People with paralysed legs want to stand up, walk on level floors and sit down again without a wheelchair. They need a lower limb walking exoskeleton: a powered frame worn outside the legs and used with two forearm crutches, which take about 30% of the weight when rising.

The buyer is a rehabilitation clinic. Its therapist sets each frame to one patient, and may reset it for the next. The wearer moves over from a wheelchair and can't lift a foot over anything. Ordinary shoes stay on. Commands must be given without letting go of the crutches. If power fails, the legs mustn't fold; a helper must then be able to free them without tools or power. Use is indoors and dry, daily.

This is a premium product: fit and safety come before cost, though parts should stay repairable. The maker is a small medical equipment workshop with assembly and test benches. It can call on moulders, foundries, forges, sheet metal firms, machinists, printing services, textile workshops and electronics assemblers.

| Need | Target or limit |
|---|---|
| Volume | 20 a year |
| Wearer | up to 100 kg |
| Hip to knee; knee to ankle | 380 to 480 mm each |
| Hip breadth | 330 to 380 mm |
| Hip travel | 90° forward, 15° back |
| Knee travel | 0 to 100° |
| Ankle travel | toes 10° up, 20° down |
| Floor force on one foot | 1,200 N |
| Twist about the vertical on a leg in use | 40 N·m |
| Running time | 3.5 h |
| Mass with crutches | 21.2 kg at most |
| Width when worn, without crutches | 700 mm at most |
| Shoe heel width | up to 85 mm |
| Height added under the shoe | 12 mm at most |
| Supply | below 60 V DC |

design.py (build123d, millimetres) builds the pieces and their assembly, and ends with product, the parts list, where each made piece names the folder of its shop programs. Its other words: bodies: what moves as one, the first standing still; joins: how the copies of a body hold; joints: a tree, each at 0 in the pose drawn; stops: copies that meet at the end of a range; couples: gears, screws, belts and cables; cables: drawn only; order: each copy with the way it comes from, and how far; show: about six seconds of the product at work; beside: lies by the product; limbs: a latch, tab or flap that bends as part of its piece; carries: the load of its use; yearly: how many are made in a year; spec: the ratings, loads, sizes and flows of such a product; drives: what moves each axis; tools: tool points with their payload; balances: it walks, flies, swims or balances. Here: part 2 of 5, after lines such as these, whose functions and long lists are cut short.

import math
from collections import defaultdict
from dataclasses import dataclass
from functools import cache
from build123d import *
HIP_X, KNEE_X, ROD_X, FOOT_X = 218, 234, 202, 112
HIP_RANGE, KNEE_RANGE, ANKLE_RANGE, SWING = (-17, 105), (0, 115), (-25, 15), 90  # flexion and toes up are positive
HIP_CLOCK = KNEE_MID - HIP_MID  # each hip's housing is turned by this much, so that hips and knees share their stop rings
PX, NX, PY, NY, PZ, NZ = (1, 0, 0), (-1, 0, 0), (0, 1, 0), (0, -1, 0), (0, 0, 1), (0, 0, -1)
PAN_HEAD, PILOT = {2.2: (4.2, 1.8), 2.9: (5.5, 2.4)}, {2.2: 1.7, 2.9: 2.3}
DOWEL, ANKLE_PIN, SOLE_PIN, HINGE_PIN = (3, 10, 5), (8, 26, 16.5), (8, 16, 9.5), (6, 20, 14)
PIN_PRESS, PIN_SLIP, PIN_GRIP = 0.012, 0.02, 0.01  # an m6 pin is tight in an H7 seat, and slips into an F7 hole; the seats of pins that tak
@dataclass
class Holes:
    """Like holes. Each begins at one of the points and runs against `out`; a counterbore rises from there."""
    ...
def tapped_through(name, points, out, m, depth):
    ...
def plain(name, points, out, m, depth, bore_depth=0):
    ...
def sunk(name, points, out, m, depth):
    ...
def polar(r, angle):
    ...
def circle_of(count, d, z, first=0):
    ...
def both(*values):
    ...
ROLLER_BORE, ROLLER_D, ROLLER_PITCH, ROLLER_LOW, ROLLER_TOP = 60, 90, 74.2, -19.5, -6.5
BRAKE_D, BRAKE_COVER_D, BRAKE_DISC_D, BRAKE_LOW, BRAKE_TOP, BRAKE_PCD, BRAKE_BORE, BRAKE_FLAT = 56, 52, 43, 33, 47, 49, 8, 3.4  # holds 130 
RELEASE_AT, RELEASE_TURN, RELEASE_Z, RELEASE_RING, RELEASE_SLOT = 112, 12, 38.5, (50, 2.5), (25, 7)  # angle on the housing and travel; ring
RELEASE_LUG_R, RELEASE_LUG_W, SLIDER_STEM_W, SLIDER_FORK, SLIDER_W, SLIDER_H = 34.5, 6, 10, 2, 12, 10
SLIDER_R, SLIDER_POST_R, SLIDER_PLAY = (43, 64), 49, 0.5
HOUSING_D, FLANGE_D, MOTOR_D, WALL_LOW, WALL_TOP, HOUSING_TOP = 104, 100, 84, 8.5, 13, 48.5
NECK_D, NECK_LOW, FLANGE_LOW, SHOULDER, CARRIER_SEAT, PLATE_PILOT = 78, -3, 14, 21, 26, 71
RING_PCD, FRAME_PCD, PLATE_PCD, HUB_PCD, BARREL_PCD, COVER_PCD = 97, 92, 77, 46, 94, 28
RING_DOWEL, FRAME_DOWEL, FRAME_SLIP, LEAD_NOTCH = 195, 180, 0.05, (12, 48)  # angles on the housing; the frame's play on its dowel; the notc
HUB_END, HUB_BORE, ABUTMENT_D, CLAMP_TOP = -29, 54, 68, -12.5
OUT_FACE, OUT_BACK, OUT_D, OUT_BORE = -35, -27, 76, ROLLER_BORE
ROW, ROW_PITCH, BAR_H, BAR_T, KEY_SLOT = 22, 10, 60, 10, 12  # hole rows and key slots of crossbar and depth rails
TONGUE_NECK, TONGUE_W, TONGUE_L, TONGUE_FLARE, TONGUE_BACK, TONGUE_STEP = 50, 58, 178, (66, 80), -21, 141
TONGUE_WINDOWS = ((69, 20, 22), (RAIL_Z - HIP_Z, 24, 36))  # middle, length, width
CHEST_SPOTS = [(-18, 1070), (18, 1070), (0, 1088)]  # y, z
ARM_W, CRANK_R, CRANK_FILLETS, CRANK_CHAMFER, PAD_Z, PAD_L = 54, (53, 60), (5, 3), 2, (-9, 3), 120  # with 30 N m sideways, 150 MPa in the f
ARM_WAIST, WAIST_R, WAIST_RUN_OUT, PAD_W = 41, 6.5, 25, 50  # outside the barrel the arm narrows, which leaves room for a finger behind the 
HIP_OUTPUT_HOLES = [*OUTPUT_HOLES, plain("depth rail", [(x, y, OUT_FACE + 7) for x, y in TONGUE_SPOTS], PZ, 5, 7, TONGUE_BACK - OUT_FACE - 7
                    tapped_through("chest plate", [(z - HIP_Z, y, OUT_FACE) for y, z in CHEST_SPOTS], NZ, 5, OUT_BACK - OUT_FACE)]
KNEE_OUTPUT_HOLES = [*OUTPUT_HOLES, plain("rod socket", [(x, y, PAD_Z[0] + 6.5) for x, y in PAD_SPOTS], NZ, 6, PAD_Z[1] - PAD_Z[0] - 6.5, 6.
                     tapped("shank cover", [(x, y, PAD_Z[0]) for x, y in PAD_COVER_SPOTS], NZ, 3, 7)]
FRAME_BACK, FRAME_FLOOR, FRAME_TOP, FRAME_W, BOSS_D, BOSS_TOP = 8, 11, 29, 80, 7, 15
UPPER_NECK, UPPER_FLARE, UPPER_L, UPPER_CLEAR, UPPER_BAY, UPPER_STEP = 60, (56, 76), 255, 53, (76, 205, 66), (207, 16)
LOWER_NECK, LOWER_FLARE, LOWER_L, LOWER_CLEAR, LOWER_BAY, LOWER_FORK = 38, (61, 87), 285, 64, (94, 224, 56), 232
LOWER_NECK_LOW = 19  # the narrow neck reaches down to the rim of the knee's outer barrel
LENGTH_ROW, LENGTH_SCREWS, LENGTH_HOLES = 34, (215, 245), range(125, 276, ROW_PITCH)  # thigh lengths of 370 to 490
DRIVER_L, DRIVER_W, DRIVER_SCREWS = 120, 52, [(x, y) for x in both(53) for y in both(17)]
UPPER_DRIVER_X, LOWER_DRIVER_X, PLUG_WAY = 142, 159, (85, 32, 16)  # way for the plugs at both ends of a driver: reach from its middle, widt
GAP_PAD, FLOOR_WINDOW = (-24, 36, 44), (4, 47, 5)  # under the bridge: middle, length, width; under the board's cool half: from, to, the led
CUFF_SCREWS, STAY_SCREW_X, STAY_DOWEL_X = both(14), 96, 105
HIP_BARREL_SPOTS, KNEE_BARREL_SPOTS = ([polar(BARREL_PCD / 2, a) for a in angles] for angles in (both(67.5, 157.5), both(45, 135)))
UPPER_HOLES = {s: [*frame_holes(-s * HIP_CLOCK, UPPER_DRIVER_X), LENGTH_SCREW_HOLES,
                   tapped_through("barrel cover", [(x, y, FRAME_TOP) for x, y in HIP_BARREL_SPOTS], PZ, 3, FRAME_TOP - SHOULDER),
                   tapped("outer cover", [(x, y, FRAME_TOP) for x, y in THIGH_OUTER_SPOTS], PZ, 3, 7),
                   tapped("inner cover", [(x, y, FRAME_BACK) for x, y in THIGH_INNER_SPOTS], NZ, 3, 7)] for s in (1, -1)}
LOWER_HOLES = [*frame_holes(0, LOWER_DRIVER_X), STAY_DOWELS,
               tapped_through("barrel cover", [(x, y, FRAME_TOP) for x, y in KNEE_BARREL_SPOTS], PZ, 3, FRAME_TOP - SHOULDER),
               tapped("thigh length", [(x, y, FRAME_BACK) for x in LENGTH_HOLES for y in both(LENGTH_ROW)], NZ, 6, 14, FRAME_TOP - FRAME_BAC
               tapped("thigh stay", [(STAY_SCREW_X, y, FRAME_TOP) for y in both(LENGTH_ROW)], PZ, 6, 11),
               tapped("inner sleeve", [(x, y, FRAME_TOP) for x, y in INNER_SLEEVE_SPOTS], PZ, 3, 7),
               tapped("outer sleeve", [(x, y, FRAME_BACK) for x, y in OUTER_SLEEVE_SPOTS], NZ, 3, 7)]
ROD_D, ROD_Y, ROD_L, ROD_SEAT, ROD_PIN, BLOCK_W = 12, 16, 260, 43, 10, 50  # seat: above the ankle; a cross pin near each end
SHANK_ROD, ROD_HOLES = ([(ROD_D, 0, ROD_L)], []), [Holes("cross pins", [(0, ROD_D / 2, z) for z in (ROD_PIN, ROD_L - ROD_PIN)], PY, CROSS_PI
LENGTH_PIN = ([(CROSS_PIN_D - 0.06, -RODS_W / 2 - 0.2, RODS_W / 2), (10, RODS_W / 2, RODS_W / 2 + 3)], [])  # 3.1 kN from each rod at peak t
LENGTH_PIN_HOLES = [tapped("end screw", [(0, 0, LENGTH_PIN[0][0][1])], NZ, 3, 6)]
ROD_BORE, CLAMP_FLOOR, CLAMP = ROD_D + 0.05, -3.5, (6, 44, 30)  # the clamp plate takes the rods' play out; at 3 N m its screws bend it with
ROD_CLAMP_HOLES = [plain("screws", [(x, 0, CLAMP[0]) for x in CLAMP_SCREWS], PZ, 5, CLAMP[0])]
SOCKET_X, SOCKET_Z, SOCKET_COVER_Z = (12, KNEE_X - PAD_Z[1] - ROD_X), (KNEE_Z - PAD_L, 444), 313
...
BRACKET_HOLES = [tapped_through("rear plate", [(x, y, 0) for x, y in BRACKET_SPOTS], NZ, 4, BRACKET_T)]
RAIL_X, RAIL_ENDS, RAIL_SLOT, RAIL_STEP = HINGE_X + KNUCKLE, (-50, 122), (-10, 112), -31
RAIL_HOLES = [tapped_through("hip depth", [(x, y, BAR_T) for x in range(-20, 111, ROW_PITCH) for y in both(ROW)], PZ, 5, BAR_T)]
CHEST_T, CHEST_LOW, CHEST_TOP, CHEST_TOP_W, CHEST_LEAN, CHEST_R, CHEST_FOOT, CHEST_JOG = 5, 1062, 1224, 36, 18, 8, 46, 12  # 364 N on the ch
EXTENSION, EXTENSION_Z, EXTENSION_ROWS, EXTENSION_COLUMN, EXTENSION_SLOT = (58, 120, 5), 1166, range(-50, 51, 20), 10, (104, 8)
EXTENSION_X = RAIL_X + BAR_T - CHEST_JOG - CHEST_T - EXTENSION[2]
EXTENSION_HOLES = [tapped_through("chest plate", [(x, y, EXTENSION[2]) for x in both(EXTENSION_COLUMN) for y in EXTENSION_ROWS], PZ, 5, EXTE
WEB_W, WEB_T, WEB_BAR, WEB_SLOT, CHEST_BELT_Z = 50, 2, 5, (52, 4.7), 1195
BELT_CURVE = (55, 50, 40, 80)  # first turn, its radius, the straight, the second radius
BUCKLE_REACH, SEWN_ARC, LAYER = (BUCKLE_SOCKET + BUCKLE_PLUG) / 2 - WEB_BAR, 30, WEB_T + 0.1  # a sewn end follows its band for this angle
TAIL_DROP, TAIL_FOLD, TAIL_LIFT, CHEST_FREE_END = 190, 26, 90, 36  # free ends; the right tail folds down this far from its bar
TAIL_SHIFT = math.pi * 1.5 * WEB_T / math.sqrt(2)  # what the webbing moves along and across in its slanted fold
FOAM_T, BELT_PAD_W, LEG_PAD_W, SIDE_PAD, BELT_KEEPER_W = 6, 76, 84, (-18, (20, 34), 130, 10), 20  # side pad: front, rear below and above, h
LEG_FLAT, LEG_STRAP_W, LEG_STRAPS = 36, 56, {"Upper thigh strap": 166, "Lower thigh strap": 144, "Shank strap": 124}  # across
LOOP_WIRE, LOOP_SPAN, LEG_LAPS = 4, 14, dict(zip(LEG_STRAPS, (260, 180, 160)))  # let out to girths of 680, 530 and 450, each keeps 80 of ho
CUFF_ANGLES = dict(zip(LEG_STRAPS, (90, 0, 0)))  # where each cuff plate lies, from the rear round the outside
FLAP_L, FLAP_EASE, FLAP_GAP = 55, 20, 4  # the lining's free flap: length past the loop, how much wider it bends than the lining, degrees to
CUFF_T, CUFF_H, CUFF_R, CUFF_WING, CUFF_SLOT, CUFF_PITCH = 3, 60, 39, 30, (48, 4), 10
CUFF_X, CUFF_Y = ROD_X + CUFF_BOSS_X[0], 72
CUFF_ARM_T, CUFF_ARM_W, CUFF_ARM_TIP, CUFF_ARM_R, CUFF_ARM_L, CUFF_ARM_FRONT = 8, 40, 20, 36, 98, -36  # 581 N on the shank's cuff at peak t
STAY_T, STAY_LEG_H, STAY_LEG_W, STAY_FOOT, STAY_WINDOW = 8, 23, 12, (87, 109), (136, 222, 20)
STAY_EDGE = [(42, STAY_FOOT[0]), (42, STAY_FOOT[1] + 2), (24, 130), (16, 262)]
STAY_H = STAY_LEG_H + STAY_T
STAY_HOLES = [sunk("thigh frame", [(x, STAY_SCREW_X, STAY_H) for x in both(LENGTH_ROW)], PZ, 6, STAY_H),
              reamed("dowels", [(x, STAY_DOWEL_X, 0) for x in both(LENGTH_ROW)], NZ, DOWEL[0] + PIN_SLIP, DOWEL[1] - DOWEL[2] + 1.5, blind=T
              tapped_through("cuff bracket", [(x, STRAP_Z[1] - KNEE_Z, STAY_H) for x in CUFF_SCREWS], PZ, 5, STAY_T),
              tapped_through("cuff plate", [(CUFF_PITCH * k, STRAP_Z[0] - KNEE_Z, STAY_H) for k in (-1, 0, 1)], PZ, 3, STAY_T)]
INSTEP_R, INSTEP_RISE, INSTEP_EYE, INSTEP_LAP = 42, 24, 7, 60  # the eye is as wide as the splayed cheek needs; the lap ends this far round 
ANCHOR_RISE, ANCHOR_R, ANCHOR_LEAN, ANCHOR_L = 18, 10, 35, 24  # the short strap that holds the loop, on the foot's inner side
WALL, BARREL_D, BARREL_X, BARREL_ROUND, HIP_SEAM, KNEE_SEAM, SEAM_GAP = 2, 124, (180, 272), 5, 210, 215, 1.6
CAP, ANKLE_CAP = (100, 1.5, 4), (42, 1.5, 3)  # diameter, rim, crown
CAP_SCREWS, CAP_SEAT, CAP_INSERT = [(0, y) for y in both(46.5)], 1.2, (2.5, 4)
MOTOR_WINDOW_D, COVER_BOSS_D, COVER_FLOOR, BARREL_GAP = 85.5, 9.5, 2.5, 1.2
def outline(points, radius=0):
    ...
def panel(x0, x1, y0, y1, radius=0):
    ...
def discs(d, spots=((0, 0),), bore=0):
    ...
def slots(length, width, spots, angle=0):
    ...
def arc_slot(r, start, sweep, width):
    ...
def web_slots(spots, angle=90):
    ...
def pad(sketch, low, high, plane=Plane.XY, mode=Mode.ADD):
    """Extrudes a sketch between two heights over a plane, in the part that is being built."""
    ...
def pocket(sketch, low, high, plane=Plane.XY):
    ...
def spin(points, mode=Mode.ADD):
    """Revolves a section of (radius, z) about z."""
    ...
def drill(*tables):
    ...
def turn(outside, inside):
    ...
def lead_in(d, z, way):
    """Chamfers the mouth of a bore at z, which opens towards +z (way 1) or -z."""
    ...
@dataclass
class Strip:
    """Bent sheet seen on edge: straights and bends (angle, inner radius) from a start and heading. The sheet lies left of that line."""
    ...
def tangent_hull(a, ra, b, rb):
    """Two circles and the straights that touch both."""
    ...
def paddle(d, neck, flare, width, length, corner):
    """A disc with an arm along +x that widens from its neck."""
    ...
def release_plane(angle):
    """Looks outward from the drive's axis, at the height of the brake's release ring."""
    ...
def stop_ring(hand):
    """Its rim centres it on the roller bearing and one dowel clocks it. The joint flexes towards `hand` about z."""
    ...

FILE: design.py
def make_stop_ring_a():
    """Left hip and right knee."""
    return stop_ring(1)


def make_stop_ring_b():
    """Right hip and left knee."""
    return stop_ring(-1)


def output_boss():
    """The collar that centres an output on the hub and backs the roller bearing's inner ring."""
    pad(discs(ABUTMENT_D), OUT_BACK, ROLLER_LOW)
    pocket(discs(OUT_BORE), HUB_END, ROLLER_LOW)
    lead_in(OUT_BORE, ROLLER_LOW, 1)


def make_hip_output():
    with BuildPart() as output:
        pad(paddle(OUT_D, TONGUE_NECK, TONGUE_FLARE, TONGUE_W, TONGUE_L, TONGUE_W / 2 - 1), OUT_FACE, TONGUE_BACK)
        pocket(discs(HOUSING_D + 4), OUT_BACK, TONGUE_BACK)
        pocket(panel(TONGUE_STEP, TONGUE_L, *both(TONGUE_W)), OUT_BACK, TONGUE_BACK)
        for x, length, width in TONGUE_WINDOWS:
            pocket(Pos(x, 0) * panel(*both(length / 2, width / 2), 9), OUT_FACE, TONGUE_BACK)
        output_boss()
        drill(*HIP_OUTPUT_HOLES)
    return output.part


def knee_arm():
    """Full width for the stops and the crank, a waist where it leaves the barrel, and the pad for the rod socket."""
    centre = Vector(CRANK_R[1], ARM_WAIST / 2 + WAIST_R)
    leaves = centre + Vector(polar(WAIST_R, WAIST_RUN_OUT - 90))
    with BuildSketch() as sketch:
        Circle(OUT_D / 2)
        add(panel(0, centre.X, *both(ARM_W / 2)))
        fillet(sketch.vertices().filter_by(lambda v: 1 < v.X < OUT_D / 2), 9)
        add(panel(0, PAD_L, *both(PAD_W / 2), 6))
        for s in (-1, 1):
            add(discs(2 * WAIST_R, [(centre.X, s * centre.Y)]), mode=Mode.SUBTRACT)
            add(outline([(p.X, s * p.Y) for p in (centre, leaves, leaves + Vector(polar(3 * WAIST_R, WAIST_RUN_OUT)))]), mode=Mode.SUBTRACT)
    return sketch.sketch


def make_knee_output():
    with BuildPart() as output:
        pad(knee_arm(), OUT_FACE, PAD_Z[1])
        for r, z, far, radius in zip(CRANK_R, (OUT_BACK, PAD_Z[0]), ((0, PAD_Z[1]), (2 * PAD_L, OUT_FACE)), CRANK_FILLETS):  # the arm cranks round the housing, inside the barrel
            with BuildSketch(Plane.XZ) as relief:
                add(panel(r, far[0], z, far[1]))
                fillet(relief.vertices().sort_by_distance((r, z, 0))[0], radius)
            revolve(axis=Axis.Z, mode=Mode.SUBTRACT)
        chamfer(output.edges().group_by(Axis.Z)[0].sort_by(Axis.X)[-1], CRANK_CHAMFER)
        output_boss()
        drill(*KNEE_OUTPUT_HOLES)
    return output.part


def thigh_frame(neck, flare, length, clear, bay, driver_x, clock):
    """What both thigh halves have: a ring on the drive's shoulder, and a tray for its driver board."""
    pad(paddle(HOUSING_D, neck, flare, FRAME_W, length, 4), FRAME_BACK, FRAME_TOP)
    pocket(discs(2 * clear), FRAME_BACK, SHOULDER)
    pocket(discs(MOTOR_D), SHOULDER, FRAME_TOP)
    lead_in(MOTOR_D, SHOULDER, -1)
    pocket(slots(LEAD_NOTCH[1], LEAD_NOTCH[0], [polar(LEAD_NOTCH[1] / 2, clock)], clock), SHOULDER, FRAME_TOP)  # passes the leads when a drive comes off
    pocket(Pos(driver_x, 0) * panel(*both(PLUG_WAY[0], PLUG_WAY[1] / 2), 4), PLUG_WAY[2], FRAME_TOP)
    pocket(panel(bay[0], bay[1], -bay[2] / 2, bay[2] / 2, 5), FRAME_FLOOR, FRAME_TOP)
    pocket(Pos(driver_x, 0) * panel(*FLOOR_WINDOW[:2], *both(bay[2] / 2 - FLOOR_WINDOW[2]), 9), FRAME_BACK, FRAME_FLOOR)
    pad(discs(BOSS_D, [(driver_x + x, y) for x, y in DRIVER_SCREWS]), FRAME_FLOOR, BOSS_TOP)


def upper_thigh_frame(s):
    with BuildPart() as frame:
        thigh_frame(UPPER_NECK, UPPER_FLARE, UPPER_L, UPPER_CLEAR, UPPER_BAY, UPPER_DRIVER_X, -s * HIP_CLOCK)
        pocket(panel(UPPER_STEP[0], UPPER_L, -FRAME_W, FRAME_W), UPPER_STEP[1], FRAME_TOP)
        pocket(panel(LENGTH_SCREWS[0], LENGTH_SCREWS[1], -22, 22, 7), FRAME_BACK, FRAME_TOP)
        drill(*UPPER_HOLES[s])
    return frame.part


def make_left_upper_thigh_frame():
    return upper_thigh_frame(1)


def make_right_upper_thigh_frame():
    return upper_thigh_frame(-1)


def make_lower_thigh_frame():
    with BuildPart() as frame:
        thigh_frame(LOWER_NECK, LOWER_FLARE, LOWER_L, LOWER_CLEAR, LOWER_BAY, LOWER_DRIVER_X, 0)
        pad(paddle(HOUSING_D, LOWER_NECK, LOWER_FLARE, FRAME_W, LOWER_L, 4) & discs(2 * LOWER_CLEAR, bore=FLANGE_D + 1), LOWER_NECK_LOW, SHOULDER)
        pocket(panel(LOWER_FORK, LOWER_L + 20, -LOWER_BAY[2] / 2, LOWER_BAY[2] / 2, 10), FRAME_BACK, FRAME_TOP)
        drill(*LOWER_HOLES)
    return frame.part


# ======== Shank, ankle and foot
def clamp_notch(z):
    pocket(panel(-BLOCK_W, BLOCK_W, z - CLAMP[2] / 2 - 0.5, z + CLAMP[2] / 2 + 0.5), -BLOCK_W, CLAMP_FLOOR, Plane.YZ)


def socket_wings(width, z, x, ends):
    """A block across the socket's spine, blended into it at its lower end (0), its upper end (1) or both."""
    with BuildSketch() as sketch:
        add(panel(*both(width / 2), *z, 2))
        add(panel(*both(SPINE_WIDTH / 2), z[0] - (SPINE_FILLET + 0.5) * (0 in ends), z[1] + (SPINE_FILLET + 0.5) * (1 in ends)))
        fillet([v for v in sketch.vertices() if abs(v.X) < ROD_Y and any(abs(v.Y - z[end]) < 0.01 for end in ends)], SPINE_FILLET)
    pad(sketch.sketch, *x, Plane.YZ)


def make_rod_socket():
    with BuildPart() as socket:
        pad(panel(*both(SPINE_WIDTH / 2), ROD_COLLAR_Z[0], SOCKET_Z[1]), *SPINE_X, Plane.YZ)
        socket_wings(BLOCK_W, SOCKET_Z, SOCKET_X, [0])
        socket_wings(CUFF_BOSS_W, CUFF_BOSS_Z, CUFF_BOSS_X, [0, 1])
        socket_wings(BLOCK_W, ROD_COLLAR_Z, (SPINE_X[0], ANKLE_X), [1])
        clamp_notch(sum(ROD_COLLAR_Z) / 2)
        pocket(panel(-9, 9, SOCKET_Z[0] + 5, SOCKET_Z[1] - 5, 7), SPINE_X[1], SOCKET_X[1], Plane.YZ)
        for low, top in SPINE_SLOTS:
            pocket(slots(top - low, SPINE_SLOT_W, [(0, (low + top) / 2)], 90), *SPINE_X, Plane.YZ)
        drill(*SOCKET_HOLES)
    return socket.part


def make_shank_rod():
    with BuildPart() as rod:
        turn(*SHANK_ROD)
        drill(*ROD_HOLES)
    return rod.part


def make_rod_clamp():
    with BuildPart() as clamp:
        pad(panel(*both(CLAMP[1] / 2, CLAMP[2] / 2), 4), 0, CLAMP[0])
        drill(*ROD_CLAMP_HOLES)
    return clamp.part


def make_length_pin():
    with BuildPart() as pin:
        turn(*LENGTH_PIN)
        drill(*LENGTH_PIN_HOLES)
    return pin.part


def make_ankle_plate():
    y, z, width, height, floor = ANKLE_POCKET
    with BuildPart() as plate:
        pad(tangent_hull((0, 0), ANKLE_R, (0, ANKLE_TAPER), BLOCK_W / 2), ANKLE_BOSS_X, ANKLE_X, Plane.YZ)
        pad(panel(*both(BLOCK_W / 2), ANKLE_TAPER, ANKLE_TOP), ANKLE_BOSS_X, ANKLE_X, Plane.YZ)
        pocket(panel(*both(BLOCK_W), ANKLE_BOSS_TOP, ANKLE_TOP), ANKLE_BOSS_X, -ANKLE_X, Plane.YZ)
        pocket(panel(*both(BLOCK_W), -BLOCK_W, ANKLE_STEP[1]), ANKLE_STEP[0], ANKLE_X, Plane.YZ)
        clamp_notch(ANKLE_CLAMP)
        pocket(slots(height, width, [(-y, z), (y, z)], 90), floor, ANKLE_X, Plane.YZ)
        pocket(discs(PIVOT_D), ANKLE_BOSS_X, ANKLE_BOSS_X + PIVOT_SEAT, Plane.YZ)
        drill(*ANKLE_HOLES)
    return plate.part


def flex_slots():
    """A straight slot that softens the plate, and a curved one whose ends are the ankle's stops."""
    spare = math.degrees(0.2 / ANKLE_PIN_R)
    return slots(*FLEX_SLOT[1:], [(0, FLEX_SLOT[0])], 90), arc_slot(ANKLE_PIN_R, 90 + ANKLE_RANGE[0] + spare, ANKLE_RANGE[1] - ANKLE_RANGE[0] - 2 * spare, ANKLE_PIN[0] + 0.4)


def make_flexible_plate():
    """x points to the rear, y up."""
    with BuildPart() as plate:
        with BuildSketch():
            half = [(LUG_L / 2, FLEX_LOW), (LUG_L / 2, FLEX_FLARE[1]), (FLEX_W / 2, FLEX_FLARE[0]), (FLEX_W / 2, FLEX_TOP)]
            add(outline(half + [(-x, y) for x, y in half[::-1]]))
            fillet(vertices().filter_by(lambda v: FLEX_LOW + 1 < v.Y < 0), 15)
            fillet(vertices().group_by(Axis.Y)[-1], FLEX_TOP_R)
            fillet(vertices().group_by(Axis.Y)[0], 3)
            for slot in flex_slots():
                add(slot, mode=Mode.SUBTRACT)
        extrude(amount=FLEX_T)
        drill(*FLEX_HOLES)
    return plate.part


def make_ankle_spacer():
    """Its eye sits on the stop pin, so that it rubs only on the flexible plate."""
    with BuildPart() as spacer:
        pad(tangent_hull((0, 0), SPACER_D / 2, (ANKLE_PIN_R, 0), SPACER_EYE / 2), 0, SPACER_T)
        pocket(discs(PIVOT_D + 0.2), 0, SPACER_T)
        pocket(discs(ANKLE_PIN[0] + 0.2, [(ANKLE_PIN_R, 0)]), 0, SPACER_T)
    return spacer.part


def make_ankle_bush():
    with BuildPart() as bush:
        turn(*ANKLE_BUSH)
    return bush.part


def make_pivot_cap():
    with BuildPart() as cap:
        turn(*PIVOT_CAP)
        drill(*PIVOT_CAP_HOLES)
    return cap.part


def make_end_cap():
    with BuildPart() as cap:
        turn(*END_CAP)
        drill(*END_CAP_HOLES)
    return cap.part


def sole_outline():
    with BuildSketch() as sketch:
        add(tangent_hull((0, HEEL_Y), HEEL_R, BALL, BALL_R))
        add(panel(0, LUG_X, *both(LUG_L / 2 + 4), 3))
    return sketch.sketch


def make_tread():
    with BuildPart() as tread:
        pad(sole_outline(), 0, TREAD_T)
    return tread.part


def make_sole_leaf():
    """A spring sheet in the sole, which holds its toe up."""
    with BuildPart() as leaf:
        pad(sole_outline(), 0, LEAF_T)
    return leaf.part


def make_toe_pad():
    with BuildPart() as toe:
        pad(sole_outline(), 0, SOLE_T)
        split(bisect_by=Plane.ZX.offset(TRAY_END - PLAY), keep=Keep.BOTTOM)
    return toe.part


def cheek_x(y, r):
    """How far from the foot's middle a cheek lies that runs into the heel's round of radius r."""
    return r / math.cos(math.radians(CHEEK_SPLAY)) + (HEEL_Y - y) * math.tan(math.radians(CHEEK_SPLAY))


def heel_plan(r, front=TRAY_END):
    x, y = polar(r, CHEEK_SPLAY)
    with BuildSketch() as plan:
        with BuildLine():
            ThreePointArc((x, HEEL_Y + y), (0, HEEL_Y + r), (-x, HEEL_Y + y))
            Polyline((-x, HEEL_Y + y), (-cheek_x(front, r), front), (cheek_x(front, r), front), (x, HEEL_Y + y))
        make_face()
    return plan.sketch


def cheek_slope():
    return Location(CHEEK_SLOT, CHEEK_SLOPE) * panel(-60, 70, WEB_SLOT[1] / 2 + WEB_BAR, 60)


def cheek_slot():
    return Location(CHEEK_SLOT, CHEEK_SLOPE) * web_slots([(0, 0)], 0)


def heel_window():
    return slots(*HEEL_WINDOW[1:], [(0, HEEL_WINDOW[0])])


def heel_tray(s):
    """Floor, heel wall and lug in one piece. The lug stands on side s, and runs out along the cheek."""
    outside, (front, rear) = HEEL_IN + HEEL_T, LUG_RUN_OUT
    lug = [(cheek_x(front, outside - 1), front), (LUG_X, -LUG_L / 2), (LUG_X, LUG_L / 2), (math.sqrt(HEEL_IN ** 2 - (rear - HEEL_Y) ** 2), rear)]
    with BuildPart() as room:
        pad(heel_plan(HEEL_IN, 2 * TRAY_END), 0, HEEL_H)
        fillet(room.edges().group_by(Axis.Z)[0], HEEL_FILLET)
    with BuildPart() as tray:
        pad(heel_plan(outside), -SOLE_T, HEEL_H)
        with BuildSketch() as base:
            add(heel_plan(outside))
            add(outline([(s * x, y) for x, y in lug]))
            fillet([base.vertices().sort_by_distance((s * x, y, 0))[0] for x, y in (lug[0], lug[-1])], LUG_BLEND)
        pad(base.sketch, -SOLE_T, LUG_H - SOLE_T)
        add(room.part, mode=Mode.SUBTRACT)
        for waste in (cheek_slope(), cheek_slot()):
            pocket(waste, *both(LUG_X), Plane.YZ)
        pocket(heel_window(), -HEEL_Y - outside, -HEEL_Y, Plane.XZ)
        pocket(slots(*SOLE_GROOVE[:2], [(s * x, y) for x, y in SOLE_GROOVES]), -SOLE_T, SOLE_GROOVE[2] - SOLE_T)
        drill(*LUG_HOLES[s])
    return tray.part


def make_left_heel_tray():
    return heel_tray(1)


def make_right_heel_tray():
    return heel_tray(-1)


def make_heel_pad():
    """A ribbed mat that keeps the shoe's heel from slipping."""
    count, pitch, length, width = HEEL_RIBS
    with BuildPart() as mat:
        pad(panel(*both(HEEL_PAD[0] / 2, HEEL_PAD[1] / 2), 7), 0, HEEL_PAD[2])
        pocket(slots(length, width, [(0, pitch * (k - (count - 1) / 2)) for k in range(count)]), 0, HEEL_PAD[2])
    return mat.part


# ======== Waist
def block_pocket():
    return panel(*BLOCK_POCKET[:2], *both(BLOCK_POCKET[2] / 2), 8.5)


TAIL_TIP = Vector(TAIL_L, TAIL_T - KNUCKLE)
TAIL_ROOT = Vector(polar(KNUCKLE, math.degrees(math.atan2(TAIL_TIP.Y, TAIL_TIP.X) + math.acos(KNUCKLE / TAIL_TIP.length))))


def block_plan():
    with BuildSketch() as plan:
        with BuildLine():
            Polyline((0, -KNUCKLE), (TAIL_L, -KNUCKLE), TAIL_TIP, TAIL_ROOT)
            ThreePointArc(TAIL_ROOT, (-KNUCKLE, 0), (0, -KNUCKLE))
        make_face()
    return plan.sketch


def hinge_block():
    """What all four blocks have: a wedge with its key and pocket."""
    pad(block_plan(), *both(BAR_H / 2))
    pad(slots(BLOCK_KEY[1] - BLOCK_KEY[0], KEY_SLOT - 0.1, [(KEY_MID, 0)]), KNUCKLE, KNUCKLE + KEY_H, Plane.XZ)
    pocket(block_pocket(), -KNUCKLE, KNUCKLE - POCKET_FLOOR, Plane.XZ)


def waist_block(end):
    """Its flange carries the latch, and the groove whose ends stop the leg block's limit pin."""
    from_face = lambda height: sorted((end * BAR_H / 2, end * (BAR_H / 2 - height)))
    (x, y), pin = LATCH_AT[::-1], Vector(LIMIT_PIN_AT[::-1])
    flank, spare = x + LATCH_BOSS_D / 2, math.degrees(0.25 / pin.length)
    with BuildPart() as block:
        hinge_block()
        with BuildSketch() as flange:
            Circle(QUADRANT_R)
            add(panel(-QUADRANT_R, flank, -KNUCKLE, QUADRANT_R), mode=Mode.INTERSECT)
            add(slots(y + LATCH_BOSS_D, LATCH_BOSS_D, [(x, y / 2)], 90))
            add(outline([(0, 0), TAIL_TIP, TAIL_ROOT + (TAIL_ROOT - TAIL_TIP) / 10]))
            fillet([flange.vertices().sort_by_distance((*corner, 0))[0] for corner in ((flank, KNUCKLE), (flank - LATCH_BOSS_D, QUADRANT_R))], 8.5)
        pad(flange.sketch, *from_face(QUADRANT_T))
        pad(discs(LATCH_BOSS_D, [(x, y)]), *from_face(LATCH_BOSS_H))
        pocket(arc_slot(pin.length, math.degrees(math.atan2(pin.Y, pin.X)) + spare, SWING - 2 * spare, HINGE_PIN[0] + PIN_PRESS + 0.5), *from_face(GROOVE_DEPTH))
        drill(*waist_block_holes(end))
    return block.part


def leg_block(end):
    with BuildPart() as block:
        hinge_block()
        drill(*leg_block_holes(end))
    return block.part


def make_left_waist_block():
    return waist_block(-1)


def make_right_waist_block():
    return waist_block(1)


def make_left_leg_block():
    return leg_block(-1)


def make_right_leg_block():
    return leg_block(1)

def make_hinge_shaft():
    with BuildPart() as shaft:
        turn(*HINGE_SHAFT)
        drill(*HINGE_SHAFT_HOLES)
    return shaft.part


def make_keeper():
    with BuildPart() as keeper:
        pad(slots(*KEEPER[:2], [(0, 0)]), 0, KEEPER[2])
        drill(*KEEPER_HOLES)
    return keeper.part


def make_crossbar():
    with BuildPart() as bar:
        pad(panel(*both(BAR_L / 2, BAR_H / 2), 8), 0, BAR_T)
        pocket(slots(BAR_SLOT[1] - BAR_SLOT[0], KEY_SLOT, [(x, 0) for x in both(sum(BAR_SLOT) / 2)]), 0, BAR_T)
        pocket(slots(*BAR_WINDOW, [(0, 0)]), 0, BAR_T)
        drill(*CROSSBAR_HOLES)
    return bar.part


def make_depth_rail():
    with BuildPart() as rail:
        pad(panel(*RAIL_ENDS, *both(BAR_H / 2), 5), 0, BAR_T)
        pocket(slots(RAIL_SLOT[1] - RAIL_SLOT[0], KEY_SLOT, [(sum(RAIL_SLOT) / 2, 0)]), 0, BAR_T)
        pocket(panel(RAIL_ENDS[0], RAIL_STEP, *both(BAR_H)), WEB_BAR, BAR_T)
        pocket(web_slots([(RAIL_ENDS[0] + WEB_BAR + WEB_SLOT[1] / 2, 0)]), 0, BAR_T)
        drill(*RAIL_HOLES)
    return rail.part


def make_handle():
    with BuildPart() as handle:
        with BuildLine(Plane.XZ):
            FilletPolyline((-HANDLE_HALF, 0), (-HANDLE_HALF, HANDLE_H), (HANDLE_HALF, HANDLE_H), (HANDLE_HALF, 0), radius=HANDLE_R)
        with BuildSketch():
            add(discs(HANDLE_D, [(-HANDLE_HALF, 0)]))
        sweep()
        drill(*HANDLE_HOLES)
    return handle.part


def tray_outline(inset=0):
    return panel(*both(REAR_W / 2 - inset), TRAY_Y[0] + inset, TRAY_Y[1] - inset, TRAY_R - inset)


def make_rear_plate():
    with BuildPart() as plate:
        with BuildSketch():
            half = [(REAR_TOP_W / 2, REAR_TOP), (REAR_W / 2, TRAY_Y[0] - 10), (REAR_W / 2, TRAY_Y[1])]
            add(outline(half + [(-x, y) for x, y in half[::-1]], TRAY_R))
        extrude(amount=REAR_T)
        pad(tray_outline(), REAR_T, TRAY_H)
        with BuildSketch(Plane.XY.offset(TRAY_FLOOR)) as room:
            add(tray_outline(TRAY_WALL))
            add(slots(26, 8, [(x + math.copysign(6, x), y) for x, y in BOX_SPOTS]), mode=Mode.SUBTRACT)
            for s in (-1, 1):
                add(panel(*sorted((s * REAR_W, s * (REAR_W / 2 - DSUB_WALL))), BOX_SPOTS[0][1], BOX_SPOTS[1][1]), mode=Mode.SUBTRACT)
            fillet([v for v in room.vertices() if abs(v.X) > REAR_W / 2 - DSUB_WALL - 0.1 and abs(v.Y - TRAY_MID) < TRAY_L / 4], 3.5)
        extrude(amount=TRAY_H, mode=Mode.SUBTRACT)
        pad(discs(BOSS_D, REAR_HOLES[2].points), TRAY_FLOOR, TRAY_BOSS)
        for x in both(REAR_W / 2):
            pocket(Pos(x, TRAY_MID) * panel(*both(2 * DSUB_WALL, DSUB_BACK[0] / 2 + 0.25)), DSUB_Z - DSUB_BACK[1] / 2 - 0.25, TRAY_H)
        pocket(panel(*both(26), BRACKET_Y[0] + 17, -BAR_H / 2 - 4, 11), 0, REAR_T)
        pocket(slots(*BAR_WINDOW, [(0, 0)]), 0, REAR_T)
        drill(*REAR_HOLES)
    return plate.part


def make_rear_pad():
    with BuildPart() as cushion:
        pad(tray_outline(6), -BAR_T, 0)
    return cushion.part


def make_back_cushion():
    with BuildPart() as cushion:
        pad(panel(*both(CUSHION_W / 2), *CUSHION_Y, TRAY_R), -BAR_T - CUSHION_T, -BAR_T)
    return cushion.part


BOX_HOLES = plain("rear plate", [(x, y, TRAY_H + COVER_FLOOR) for x, y in BOX_SPOTS], PZ, 3, COVER_FLOOR, BOX_H)


def box_body(inset):
    heights = ((TRAY_H, inset), (TRAY_H + BOX_H - BOX_BEVEL - inset / 2, inset), (TRAY_H + BOX_H - inset, BOX_BEVEL + inset / 2))
    with BuildPart() as body:
        loft([Plane.XY.offset(z) * tray_outline(step) for z, step in heights], ruled=True)
    return body.part


def make_rear_box():
    count, pitch, length, width, z = SOUND_SLOTS
    with BuildPart() as box:
        add(box_body(0))
        add(box_body(WALL), mode=Mode.SUBTRACT)
        pad(discs(12, BOX_SPOTS), TRAY_H, TRAY_H + BOX_H - BOX_BEVEL)
        drill(BOX_HOLES)
        pocket(discs(16.2, [STOP_BUTTON_AT]), -REAR_W, -REAR_W / 2 + WALL, Plane.YZ)  # IEC 60947-5-1 panel hole
        pocket(discs(20, [SWITCH_AT]), REAR_W / 2 - WALL, REAR_W, Plane.YZ)
        pocket(connector_outline(0.1), -TRAY_Y[0] - WALL, -TRAY_Y[0], Plane.XZ)
        pocket(slots(length, width, [(pitch * (k - count // 2), z) for k in range(count)], 90), -TRAY_Y[1], WALL - TRAY_Y[1], Plane.XZ)
    return box.part


def connector_outline(more=0):
    return panel(*both(CONNECTOR[0] / 2 + more), INLET_Z - CONNECTOR[1] / 2 - more, INLET_Z + CONNECTOR[1] / 2 + more, 2)


def make_battery_bracket():
    with BuildPart() as bracket:
        pad(panel(*both(BRACKET_NECK / 2), *BRACKET_Y, 4), 0, BRACKET_T / 2)
        pad(panel(*both(BRACKET_W / 2), *BRACKET_Y, 4), BRACKET_T / 2, BRACKET_T)
        pocket(panel(*both(26), BRACKET_Y[0] + 17, BRACKET_Y[1] - 17, 7), 0, BRACKET_T)
        pocket(panel(BRACKET_NECK / 2 + 1, BRACKET_W, BARB_Y[0] - PLAY, BARB_Y[1] + 2, 3.2), BRACKET_T / 2, BRACKET_T)  # for the latch's barb
        drill(*BRACKET_HOLES)
    return bracket.part


def battery_section(inset=0):
    with BuildSketch() as sketch:
        add(panel(BATTERY_Y[0] + inset, BATTERY_Y[1] - inset, BATTERY_Z + inset, BATTERY_Z + BATTERY_D - inset))
        chamfer(sketch.vertices(), BATTERY_BEVEL - 0.6 * inset)
        fillet(sketch.vertices(), 10 - inset)
    return sketch.sketch


def make_battery_latch():
    """A sprung arm beside the case's T-slot. Its barb reaches into the bracket, and its tab stands over the case, where a thumb pushes it aside."""
    tip = BRACKET_W / 2 - BARB_DEPTH
    with BuildPart() as latch:
        with BuildSketch() as arm:
            add(panel(*CATCH_X, CATCH_TAB[0], CATCH_ROOT))
            add(panel(*CATCH_FOOT))
            fillet([arm.vertices().sort_by_distance((x, CATCH_ROOT, 0))[0] for x in CATCH_X], 1.5)
        pad(arm.sketch, *CATCH_Z)
        pad(panel(*CATCH_FOOT), CATCH_Z[1], BATTERY_Z)
        pad(outline([(CATCH_X[0], BARB_Y[0]), (CATCH_X[0], BARB_Y[1]), (tip + 3.5, BARB_Y[1]), (tip, BARB_Y[0] + 1.5), (tip, BARB_Y[0])]), REAR_T + BRACKET_T / 2 + PLAY, CATCH_Z[1])
        pad(panel(CATCH_TAB[0], BATTERY_Y[0] - 2, CATCH_Z[0], CATCH_TAB[1], 4), *CATCH_X, Plane.YZ)
        pocket(panel(CATCH_X[1], CATCH_FOOT[1], CATCH_TAB[0], 0), CATCH_Z[0], CATCH_FOOT_LOW)
        drill(CATCH_HOLES)
    return latch.part


def make_battery_case():
    end, middle, top = BATTERY_W / 2 - CASE_WALL, (sum(BATTERY_Y) / 2, BATTERY_Z + BATTERY_D / 2), BRACKET_Y[0]
    with BuildPart() as case:
        pad(battery_section(), -BATTERY_W / 2, end, Plane.YZ)
        for x0, x1 in ((-end, -42), (-40, 48), (50, end)):  # two ribs cradle the pack
            pocket(battery_section(CASE_WALL), x0, x1, Plane.YZ)
        pocket(Pos(*middle) * panel(*both(PACK[1] / 2 + 0.2, PACK[2] / 2 + 0.2), 8), -end, end, Plane.YZ)
        pocket(panel(middle[0], BATTERY_Y[1] - CASE_WALL, *[PACK_SOCKET_AT[2] + z for z in both(XT60[2] / 2 + 0.2)]), 0, end, Plane.YZ)
        pad(Pos(*middle) * discs(50, bore=46), -end, end - PACK[0] - 0.2, Plane.YZ)
        pad(discs(8, LID_SPOTS), end - 14, end, Plane.YZ)
        pad(panel(*both(CATCH_FOOT[0]), top - 6, BRACKET_Y[1], 2), REAR_T + 0.5, BATTERY_Z)  # T-slot for the bracket
        pocket(panel(*both(BRACKET_NECK / 2 + PLAY), top, 0), REAR_T, BATTERY_Z)
        pocket(panel(*both(BRACKET_W / 2 + PLAY), top, 0), REAR_T + BRACKET_T / 2 - PLAY, BATTERY_Z)
        pocket(panel(BRACKET_W / 2, CATCH_X[0], BARB_Y[0] - 1.5, BARB_Y[1] + 1.5), REAR_T + BRACKET_T / 2 - PLAY, BATTERY_Z)
        pad(discs(8.5, CATCH_HOLES.points), BATTERY_Z + 1, BATTERY_Z + 8.5)
        pocket(connector_outline(0.1), -BATTERY_Y[1], CASE_WALL - BATTERY_Y[1], Plane.XZ)
        pocket(Pos(*middle) * panel(*both(GAUGE[0] / 2 + 0.1, GAUGE[1] / 2 + 0.1)), -BATTERY_W / 2, -end, Plane.YZ)
        drill(Holes("lid", [(end, y, z) for y, z in LID_SPOTS], PX, PILOT[2.9], 10), Holes("latch", [(x, y, BATTERY_Z) for x, y, _ in CATCH_HOLES.points], NZ, PILOT[2.9], 7))
    return case.part


LID_HOLES = plain("case", [(BATTERY_W / 2, y, z) for y, z in LID_SPOTS], PX, 3, CASE_WALL)


def make_battery_lid():
    with BuildPart() as lid:
        pad(battery_section(), BATTERY_W / 2 - CASE_WALL, BATTERY_W / 2, Plane.YZ)
        chamfer(lid.faces().sort_by(Axis.X)[-1].edges(), 1)
        drill(LID_HOLES)
    return lid.part


CHEST_SLANT = (CHEST_JOG - (2 * CHEST_R + CHEST_T) * (1 - math.cos(math.radians(CHEST_LEAN)))) / math.sin(math.radians(CHEST_LEAN))
CHEST_CRANK = [CHEST_FOOT, (CHEST_LEAN, CHEST_R), CHEST_SLANT, (-CHEST_LEAN, CHEST_R)]
CHEST_STRIP = Strip((0, 0), 0, [*CHEST_CRANK, CHEST_TOP - CHEST_LOW - Strip((0, 0), 0, CHEST_CRANK, CHEST_T).end().X], CHEST_T)
CHEST_HOLES = [plain("tongue", [(z - CHEST_LOW, CHEST_T, y) for y, z in CHEST_SPOTS], PY, 5, CHEST_T),
               plain("extension", [(EXTENSION_Z + z - CHEST_LOW, CHEST_JOG, y) for z in EXTENSION_ROWS[3:] for y in both(EXTENSION_COLUMN)], NY, 5, CHEST_T)]


def chest_outline(length):
    half = [(0, TONGUE_W / 2), (CHEST_FOOT - 6, TONGUE_W / 2), (length - 60, CHEST_TOP_W / 2), (length, CHEST_TOP_W / 2)]
    return outline([(x, -y) for x, y in half] + half[::-1], 5)


def make_chest_plate():
    """x runs up, y towards the wearer."""
    with BuildPart() as plate:
        pad(CHEST_STRIP.section(), *both(TONGUE_W))
        pad(chest_outline(CHEST_TOP - CHEST_LOW), *both(TONGUE_W), Plane.XZ, Mode.INTERSECT)
        drill(*CHEST_HOLES)
    return plate.part


def make_chest_extension():
    width, height, thick = EXTENSION
    with BuildPart() as plate:
        half = [(CHEST_TOP_W / 2, -height / 2), (CHEST_TOP_W / 2, -height / 6), (width / 2, -WEB_BAR), (width / 2, height / 2)]  # its stem leaves room for the hinge latch's knob
        pad(outline(half + [(-x, y) for x, y in half[::-1]], 5), 0, thick)
        pocket(web_slots([(x, CHEST_BELT_Z - EXTENSION_Z) for x in both(width / 2 - WEB_BAR - WEB_SLOT[1] / 2)]), 0, thick)
        pocket(slots(*EXTENSION_SLOT, [(0, 0)], 90), 0, thick)
        drill(*EXTENSION_HOLES)
    return plate.part


def make_side_pad():
    front, rear, height, thick = SIDE_PAD
    with BuildPart() as cushion:
        pad(outline([(front, -height / 2), (rear[0], -height / 2), (rear[1], height / 2), (front, height / 2)], 10), *both(thick / 2))
    return cushion.part


# ======== Cuffs, belts and straps
CUFF_ARM = Strip((0, CUFF_ARM_FRONT), 90, [CUFF_Y - CUFF_ARM_FRONT - CUFF_ARM_R, (90, CUFF_ARM_R), CUFF_ARM_L - CUFF_ARM_R - CUFF_ARM_T], CUFF_ARM_T)
CUFF_INSET = CUFF_ARM_T + 1  # from the bracket's outer face to the strap
CUFF_ARM_HOLES = [sunk("leg", [(-CUFF_ARM_T, y, 0) for y in CUFF_SCREWS], NX, 5, CUFF_ARM_T), sunk("deeper setting", [(-CUFF_ARM_T, y + CUFF_SCREWS[0], 0) for y in CUFF_SCREWS], NX, 5, CUFF_ARM_T),
                  tapped_through("cuff plate", [(-CUFF_INSET - LEG_STRAPS["Shank strap"] / 2 + CUFF_PITCH * k, CUFF_Y + CUFF_ARM_T, 0) for k in range(-2, 2)], PY, 3, CUFF_ARM_T)]
CUFF_HOLES = [sunk("bracket", [(CUFF_PITCH * k, CUFF_T, 0) for k in (-1, 0, 1)], PY, 3, CUFF_T)]


def cuff_strip(depth, thick, tip):
    """A layer of a cuff, whose back lies `depth` inside the plate's; it opens towards +y."""
    wing = [(CUFF_WING, CUFF_R + CUFF_T - depth - thick), tip]
    end = Strip((LEG_FLAT / 2, depth), 0, wing, thick).end()
    return Strip((-end.X, end.Y), -CUFF_WING, [*wing[::-1], LEG_FLAT, *wing], thick)


CUFF_STRIP, CUFF_PAD_STRIP = cuff_strip(0, CUFF_T, 1), cuff_strip(CUFF_T, FOAM_T, 1)
CUFF_SLOT_ANGLE = CUFF_WING - 8


def cuff_arm_taper(s):
    """What one edge loses behind the leg; x from the bracket's tip."""
    return [(0, s * CUFF_ARM_TIP / 2), (CUFF_ARM.moves[-1] - 1, s * CUFF_ARM_W / 2), (0, s * CUFF_ARM_W / 2)]


def make_cuff_bracket():
    with BuildPart() as bracket:
        pad(CUFF_ARM.section(), *both(CUFF_ARM_W / 2))
        for s in (-1, 1):
            pocket(Pos(-CUFF_ARM_L, 0) * outline(cuff_arm_taper(s)), -2 * CUFF_Y, 0, Plane.XZ)
        drill(*CUFF_ARM_HOLES)
    return bracket.part


def make_cuff_plate():
    with BuildPart() as plate:
        pad(CUFF_STRIP.section(), *both(CUFF_H / 2))
        for s in (-1, 1):
            ray = Plane((s * LEG_FLAT / 2, CUFF_R + CUFF_T, 0), x_dir=PZ, z_dir=(*polar(1, s * CUFF_SLOT_ANGLE - 90), 0))
            pocket(slots(*CUFF_SLOT, [(0, 0)]), 0, 2 * CUFF_R, ray)
        drill(*CUFF_HOLES)
    return plate.part


def make_thigh_stay():
    """A blade for both thigh cuffs, on two legs that straddle the knee drive's leads."""
    low, top, width = STAY_WINDOW
    with BuildPart() as stay:
        with BuildSketch() as blade:
            add(outline(STAY_EDGE + [(-x, y) for x, y in STAY_EDGE[::-1]]))
            fillet(blade.vertices().filter_by(lambda v: v.Y > STAY_FOOT[1]), 8)
            fillet(blade.vertices().group_by(Axis.Y)[0], 3)
        pad(blade.sketch, STAY_LEG_H, STAY_H)
        for x in both(LENGTH_ROW):
            pad(Pos(x, 0) * panel(*both(STAY_LEG_W / 2), *STAY_FOOT, 2), 0, STAY_LEG_H)
        pocket(slots(top - low, width, [(0, (low + top) / 2)], 90), STAY_LEG_H, STAY_H)
        drill(*STAY_HOLES)
    return stay.part


def band(strip, width, *holes):
    with BuildPart() as strap:
        pad(strip.section(), *both(width / 2))
        drill(*holes)
    return strap.part


def make_cuff_pad():
    return band(CUFF_PAD_STRIP, LEG_PAD_W)


def jog(rise):
    """Webbing that steps to the left."""
    return [(40, WEB_T), (rise - 3 * WEB_T * (1 - math.cos(math.radians(40)))) / math.sin(math.radians(40)), (-40, WEB_T)]


def eye(bar, reach, along=WEB_BAR + 0.5):
    """Webbing round a bar and back onto itself, as far as `reach` from the fold."""
    moves = [along, *jog(bar - 0.1)]
    return [(180, bar / 2), *moves, reach - Strip((0, 0), 0, moves, WEB_T).end().X]


def loop_eye(reach):
    """The like round a wire loop's bar, folded to the right."""
    return [(-move[0], move[1]) if isinstance(move, tuple) else move for move in eye(LOOP_WIRE, reach, LOOP_WIRE / 2)]


def strip_through(at, heading, before, after, t=WEB_T):
    """Webbing that passes a point with a heading, between two runs of moves."""
    first = heading - sum(move[0] for move in before if isinstance(move, tuple))
    return Strip(tuple(Vector(at) - Strip((0, 0), first, before, t).end())[:2], first, [*before, *after], t)


def tape_under(strip, count, width):
    """Mated hook and loop between a strap and its lap, which is its last `count` moves."""
    (at, heading), (lead, *moves) = strip.stations()[-count][0], strip.moves[-count:]
    start = at + Vector(polar(LOOP_WIRE, heading - 90)) + Vector(polar(LOOP_WIRE - 1, heading))
    return band(Strip(tuple(start)[:2], heading, [lead - LOOP_WIRE + 1] + [(move[0], move[1] - LOOP_WIRE) if isinstance(move, tuple) else move for move in moves], LOOP_WIRE), width)


def leg_strip(name):
    """Sewn round one bar of the loop in front, round the leg, through the loop, and back along the leg's inner side."""
    across = LEG_STRAPS[name]
    r, lead = (across - LEG_FLAT) / 2 - WEB_T, (LEG_FLAT - LOOP_SPAN) / 2
    lap_r = r + WEB_T + LOOP_WIRE
    lap = [(-180, LOOP_WIRE / 2), lead, (-90, lap_r), LEG_FLAT, (90 - math.degrees((LEG_LAPS[name] - lead - LEG_FLAT - WEB_T) / lap_r), lap_r), WEB_T]
    return strip_through((LOOP_SPAN / 2, -across / 2), 0, [WEB_T, (-SEWN_ARC, r + LAYER), *loop_eye(lead)[::-1]], [lead, *[(90, r), LEG_FLAT] * 3, (90, r), lead, *lap])


def cuff_strap(name):
    return band(leg_strip(name), LEG_STRAP_W, plain("cuff", [(x, LEG_STRAPS[name] / 2, 0) for x, _, _ in CUFF_HOLES[0].points], PY, 3, WEB_T))


def make_upper_thigh_strap():
    name = "Upper thigh strap"
    return band(leg_strip(name), LEG_STRAP_W, plain("cuff", [(LEG_STRAPS[name] / 2, y, 0) for y, _, _ in CUFF_HOLES[0].points], PX, 3, WEB_T))


def make_lower_thigh_strap():
    return cuff_strap("Lower thigh strap")


def make_shank_strap():
    return cuff_strap("Shank strap")


def make_strap_tape(name):
    return tape_under(leg_strip(name), 5, LEG_STRAP_W)


def lining(name):
    """The inner radius of a leg strap's bends, and the angle of them that a wing of its cuff takes."""
    r = (LEG_STRAPS[name] - LEG_FLAT) / 2 - WEB_T
    return r, (CUFF_WING + 4) * (CUFF_R + CUFF_T) / r


def strap_flap_strip(name):
    """Lines a leg strap's sewn end, to which alone it is glued. Its free end lies under the loop, and lifts away when the strap is opened."""
    r, wing = lining(name)
    free, glued = r - FOAM_T + FLAP_EASE, [(90, r - FOAM_T), LEG_FLAT] * (not CUFF_ANGLES[name])
    return strip_through((-LOOP_SPAN / 2, WEB_T - LEG_STRAPS[name] / 2), 0, [1, (math.degrees(FLAP_L / (free + FOAM_T)), free)], [(LEG_FLAT + LOOP_SPAN) / 2, *glued, (90 - wing, r - FOAM_T), 1], FOAM_T)


def strap_pad_strip(name):
    """Lines a leg strap's running end, from a wing of its cuff to just short of the flap, in the cuff's coordinates."""
    (r, wing), (x, y) = lining(name), strap_flap_strip(name).start
    last = math.degrees(math.atan2(-y - LEG_FLAT / 2, -x - LEG_FLAT / 2)) - FLAP_GAP
    start = Vector(LEG_FLAT / 2, r) + Vector(polar(r, wing - 90)) - Vector(polar(1, wing))
    return Strip(tuple(start)[:2], wing, [1, (90 - wing, r - FOAM_T), LEG_FLAT, *[(90, r - FOAM_T), LEG_FLAT] * bool(CUFF_ANGLES[name]), (last, r - FOAM_T), 1], FOAM_T)


def make_upper_thigh_strap_flap():
    return band(strap_flap_strip("Upper thigh strap"), LEG_PAD_W)


def make_lower_thigh_strap_flap():
    return band(strap_flap_strip("Lower thigh strap"), LEG_PAD_W)


def make_shank_strap_flap():
    return band(strap_flap_strip("Shank strap"), LEG_PAD_W)


def make_upper_thigh_strap_pad():
    return band(strap_pad_strip("Upper thigh strap"), LEG_PAD_W)


def make_lower_thigh_strap_pad():
    return band(strap_pad_strip("Lower thigh strap"), LEG_PAD_W)


def make_shank_strap_pad():
    return band(strap_pad_strip("Shank strap"), LEG_PAD_W)


def belt_strip(x, y, lead, reach=0, beyond=0):
    """Half a belt: sewn round the bar of a side plate whose inner face is at x, forward, and through the buckle's ladder lock.
    Its end lies back on it for `reach`, or all along the front and `beyond` the second bend."""
    angle, first, straight, second = BELT_CURVE
    anchor, moves = [WEB_T, (SEWN_ARC, first + LAYER), *eye(WEB_BAR, lead)[::-1]], [lead, (-angle, first), straight, (angle - 90, second)]
    front = strip_through((x - WEB_T, y), -90, anchor, moves).end().X - BUCKLE_REACH
    return strip_through((x - WEB_T, y), -90, anchor, [*moves, front, *eye(WEB_BAR, reach or front), *[(90 - angle, second + LAYER), beyond] * bool(beyond)])


WAIST_ANCHOR, CHEST_ANCHOR = (RAIL_X, RAIL_ENDS[0] + WEB_BAR, 16), (EXTENSION_X, WEB_BAR - EXTENSION[0] / 2, 22)
WAIST_BELTS = {1: belt_strip(*WAIST_ANCHOR, beyond=2 * WEB_T), -1: belt_strip(*WAIST_ANCHOR, reach=TAIL_FOLD)}
CHEST_BELTS = {1: belt_strip(*CHEST_ANCHOR), -1: belt_strip(*CHEST_ANCHOR, beyond=CHEST_FREE_END)}
BELT_FLANK, BELT_FOLD = 10, 13  # which of a belt's moves are its slanted straight and its turn in the buckle
BELT_PAD = Strip((CHEST_ANCHOR[0] - WEB_T - FOAM_T, CHEST_ANCHOR[1]), -90,
                 [CHEST_ANCHOR[2], (-BELT_CURVE[0], BELT_CURVE[1] - FOAM_T), BELT_CURVE[2], (BELT_CURVE[0] - 90, BELT_CURVE[3] - FOAM_T), 20], FOAM_T)
KEEPER_SIDE = [BELT_PAD_W / 2 - 0.5, (-180, FOAM_T / 2), (BELT_PAD_W - WEB_W) / 2 - Strip((0, 0), 0, jog(2 * LAYER), WEB_T).end().X, *jog(2 * LAYER)]
BELT_KEEPER = strip_through((-WEB_W / 2, 2 * LAYER), 0, KEEPER_SIDE, [WEB_W, *KEEPER_SIDE[::-1]])  # a loop round pad, belt and free end


def tail_plane(s):
    """On the outside of a waist belt's free end: x along it, z outward; the tail hangs towards -y on the left and +y on the right."""
    at, heading = WAIST_BELTS[s].stations()[-1][2]
    return Plane(at, x_dir=polar(1, heading), z_dir=polar(1, heading - 90))


def waist_belt(s):
    """Its free end, by which it is pulled tight, folds over on the slant and hangs down."""
    plane, slant, rise = tail_plane(s), WEB_W * math.sqrt(2), TAIL_SHIFT * math.sqrt(2)
    fold = [(0, s * WEB_W / 2), (WEB_W, -s * WEB_W / 2)]
    tail = [(x + TAIL_SHIFT, y - s * TAIL_SHIFT) for x, y in fold]
    with BuildPart() as turn_over:
        with BuildLine():
            Helix(2 * rise, rise, 1.5 * WEB_T, lefthand=s < 0)
        with BuildSketch(Plane.XZ):
            add(panel(-2 * WEB_T, -WEB_T, rise, rise + slant))
        sweep(is_frenet=True)
    with BuildPart() as belt:
        add(band(WAIST_BELTS[s], WEB_W))
        pad(outline([*fold, (0, -s * WEB_W / 2)]), -WEB_T, 0, plane)
        with Locations(plane.location * Plane((*fold[0], WEB_T), x_dir=NZ, z_dir=(1, -s, 0)).location):
            add(turn_over.part)
        pad(outline(tail + [(x, -s * TAIL_DROP) for x, _ in tail[::-1]]), 2 * WEB_T, 3 * WEB_T, plane)
    return belt.part


def make_left_waist_belt():
    return waist_belt(1)


def make_right_waist_belt():
    return waist_belt(-1)


def make_left_chest_belt():
    return band(CHEST_BELTS[1], WEB_W)


def make_right_chest_belt():
    return band(CHEST_BELTS[-1], WEB_W)


def make_chest_belt_pad():
    return band(BELT_PAD, BELT_PAD_W)


def make_belt_keeper():
    return band(BELT_KEEPER, BELT_KEEPER_W)


# Over the instep, from the cheeks' slots: the long strap is sewn to the outer cheek, passes the loop and closes on itself
INSTEP_X = cheek_x(CHEEK_SLOT[0], HEEL_IN + HEEL_T / 2) + INSTEP_EYE / 2 + WEB_T
FOOT_ANCHOR = strip_through((-INSTEP_X, 0), -90, [*loop_eye(ANCHOR_L)[::-1], ANCHOR_L, (ANCHOR_LEAN, ANCHOR_R), ANCHOR_RISE],
                            [*eye(INSTEP_EYE, ANCHOR_RISE), (-ANCHOR_LEAN, ANCHOR_R - LAYER), ANCHOR_L - LOOP_WIRE])


def instep():
    """The long strap, and the place of its loop."""
    (at, heading), slope = FOOT_ANCHOR.stations()[6][0], 90 - ANCHOR_LEAN
    bend_end = at - Vector(polar(LOOP_SPAN + LOOP_WIRE, heading))
    r = (INSTEP_RISE + INSTEP_R + WEB_T - bend_end.Y) / (1 - math.cos(math.radians(slope)))
    top = INSTEP_X - WEB_T - INSTEP_R - bend_end.X - r * math.sin(math.radians(slope))
    lap = [(-180, LOOP_WIRE / 2), LOOP_WIRE, (-slope, r + LOOP_WIRE), top, (-INSTEP_LAP, INSTEP_R + WEB_T + LOOP_WIRE), WEB_T]
    strap = strip_through((INSTEP_X, 0), 90, [WEB_T, (-SEWN_ARC, INSTEP_R - LAYER), *eye(INSTEP_EYE, INSTEP_RISE)[::-1]], [INSTEP_RISE, (90, INSTEP_R), top, (slope, r - WEB_T), LOOP_WIRE, *lap])
    return strap, Location(at, heading) * Pos(-LOOP_SPAN / 2, -LOOP_WIRE / 2)


FOOT_STRAP, INSTEP_LOOP = instep()


def make_foot_strap():
    return band(FOOT_STRAP, WEB_W)


def make_foot_strap_anchor():
    return band(FOOT_ANCHOR, WEB_W)


def make_foot_strap_tape():
    return tape_under(FOOT_STRAP, 5, WEB_W)


# ======== Covers. Barrels are built in their drive's coordinates, limb covers in place on the left leg
MOTOR_FACE, OUTPUT_FACE = BARREL_X[1] - HIP_X, BARREL_X[0] - HIP_X
OUTPUT_COVER_HOLES = sunk("output", circle_of(3, COVER_PCD, OUTPUT_FACE), NZ, 3, OUT_FACE - OUTPUT_FACE)


def motor_cover_holes(spots):
    return plain("thigh frame", [(x, y, FRAME_TOP + COVER_FLOOR) for x, y in spots], PZ, 3, COVER_FLOOR, MOTOR_FACE)


def barrel(face, rim):
    """A cup with a rounded edge, closed at `face` and open at `rim`."""
    way = 1 if face > rim else -1
    for inset, mode in ((0, Mode.ADD), (WALL, Mode.SUBTRACT)):
        with BuildSketch(Plane.XZ) as section:
            add(panel(0, BARREL_D / 2 - inset, *sorted((rim, face - way * inset))))
            fillet(section.vertices().group_by(Axis.X)[-1].sort_by(Axis.Y)[way > 0], BARREL_ROUND - inset)
        revolve(section.sketch, Axis.Z, mode=mode)


def motor_cover(rim, neck, spots):
    barrel(MOTOR_FACE, rim)
    pocket(panel(MOTOR_D / 2, BARREL_D, *both(neck / 2 + 1.2)), rim, BRAKE_TOP - 3)
    pad(discs(COVER_BOSS_D, spots), FRAME_TOP, MOTOR_FACE - 1)
    pocket(discs(MOTOR_WINDOW_D), FRAME_TOP, MOTOR_FACE - WALL)


def output_cover(rim, arm, arm_from):
    barrel(OUTPUT_FACE, rim)
    pad(discs(COVER_PCD + 10), OUTPUT_FACE, OUT_FACE)
    pocket(panel(MOTOR_D / 2, BARREL_D, *both(arm / 2 + 0.6)), arm_from - 0.6, rim)
    drill(OUTPUT_COVER_HOLES)


def cap_bosses(face, way):
    """Seats for the inserts that the joint cap's screws go into."""
    ends = sorted((face, face - way * (CAP_INSERT[1] + 1)))
    pad(discs(7, CAP_SCREWS), *ends)
    pocket(discs(CAP_INSERT[0] + 1, CAP_SCREWS), *ends)


def hip_outer_barrel(s):
    window = SLIDER_W + math.radians(RELEASE_TURN) * BARREL_D / 2
    with BuildPart() as cover:
        motor_cover(HIP_SEAM - HIP_X + SEAM_GAP / 2, UPPER_NECK, HIP_BARREL_SPOTS)
        pocket(discs(MOTOR_WINDOW_D), BRAKE_TOP, MOTOR_FACE)
        pocket(panel(*both(window / 2 + SLIDER_PLAY, SLIDER_H / 2 + SLIDER_PLAY), 3), SLIDER_POST_R, BARREL_D, release_plane(s * (RELEASE_AT - HIP_CLOCK)))
        cap_bosses(MOTOR_FACE, 1)
        drill(motor_cover_holes(HIP_BARREL_SPOTS))
    return cover.part


def make_left_hip_outer_barrel():
    return hip_outer_barrel(1)


def make_right_hip_outer_barrel():
    return hip_outer_barrel(-1)


def make_hip_inner_barrel():
    with BuildPart() as cover:
        output_cover(HIP_SEAM - HIP_X - SEAM_GAP / 2, TONGUE_NECK, OUT_FACE)
    return cover.part


def knee_inner_barrel(s):
    r = MOTOR_WINDOW_D / 2
    with BuildPart() as cover:
        motor_cover(KNEE_X - KNEE_SEAM + SEAM_GAP / 2, LOWER_NECK, KNEE_BARREL_SPOTS)
        spin([(0, MOTOR_FACE), (r + 12, MOTOR_FACE), (r + 10, MOTOR_FACE + WALL), (0, MOTOR_FACE + WALL)])  # raised over the encoder
        pocket(discs(MOTOR_WINDOW_D), BRAKE_TOP, MOTOR_FACE + 0.3)
        pocket(arc_slot(SLIDER_POST_R, s * RELEASE_AT - RELEASE_TURN / 2, RELEASE_TURN, SLIDER_W + 2 * SLIDER_PLAY), BRAKE_TOP, MOTOR_FACE + WALL)
        drill(motor_cover_holes(KNEE_BARREL_SPOTS))
    return cover.part


def make_left_knee_inner_barrel():
    return knee_inner_barrel(1)


def make_right_knee_inner_barrel():
    return knee_inner_barrel(-1)


def make_knee_outer_barrel():
    with BuildPart() as cover:
        output_cover(KNEE_X - KNEE_SEAM - SEAM_GAP / 2, ARM_WAIST + 2, PAD_Z[0] - CRANK_FILLETS[1])
        pocket(discs(2 * CRANK_R[1] + 1) & panel(MOTOR_D / 2, BARREL_D, *both(ARM_W / 2 + 0.6)), OUT_FACE + CRANK_CHAMFER - 0.5, KNEE_X - KNEE_SEAM)  # clears the crank
        cap_bosses(OUTPUT_FACE, -1)
    return cover.part


def cap_holes(spots):
    return plain("screws", [(x, y, CAP_SEAT) for x, y in spots], PZ, CAP_INSERT[0], CAP_SEAT, CAP[2])


def domed_cap(d, rim, crown, spots):
    with BuildPart() as cap:
        with BuildSketch(Plane.XZ):
            with BuildLine():
                Polyline((0, crown), (0, 0), (d / 2, 0), (d / 2, rim))
                TangentArc((0, crown), (d / 2, rim), tangent=(1, 0))
            make_face()
        revolve(axis=Axis.Z)
        drill(cap_holes(spots))
    return cap.part


def make_joint_cap():
    return domed_cap(*CAP, CAP_SCREWS)


def make_ankle_cap():
    return domed_cap(*ANKLE_CAP, [(0, 0)])
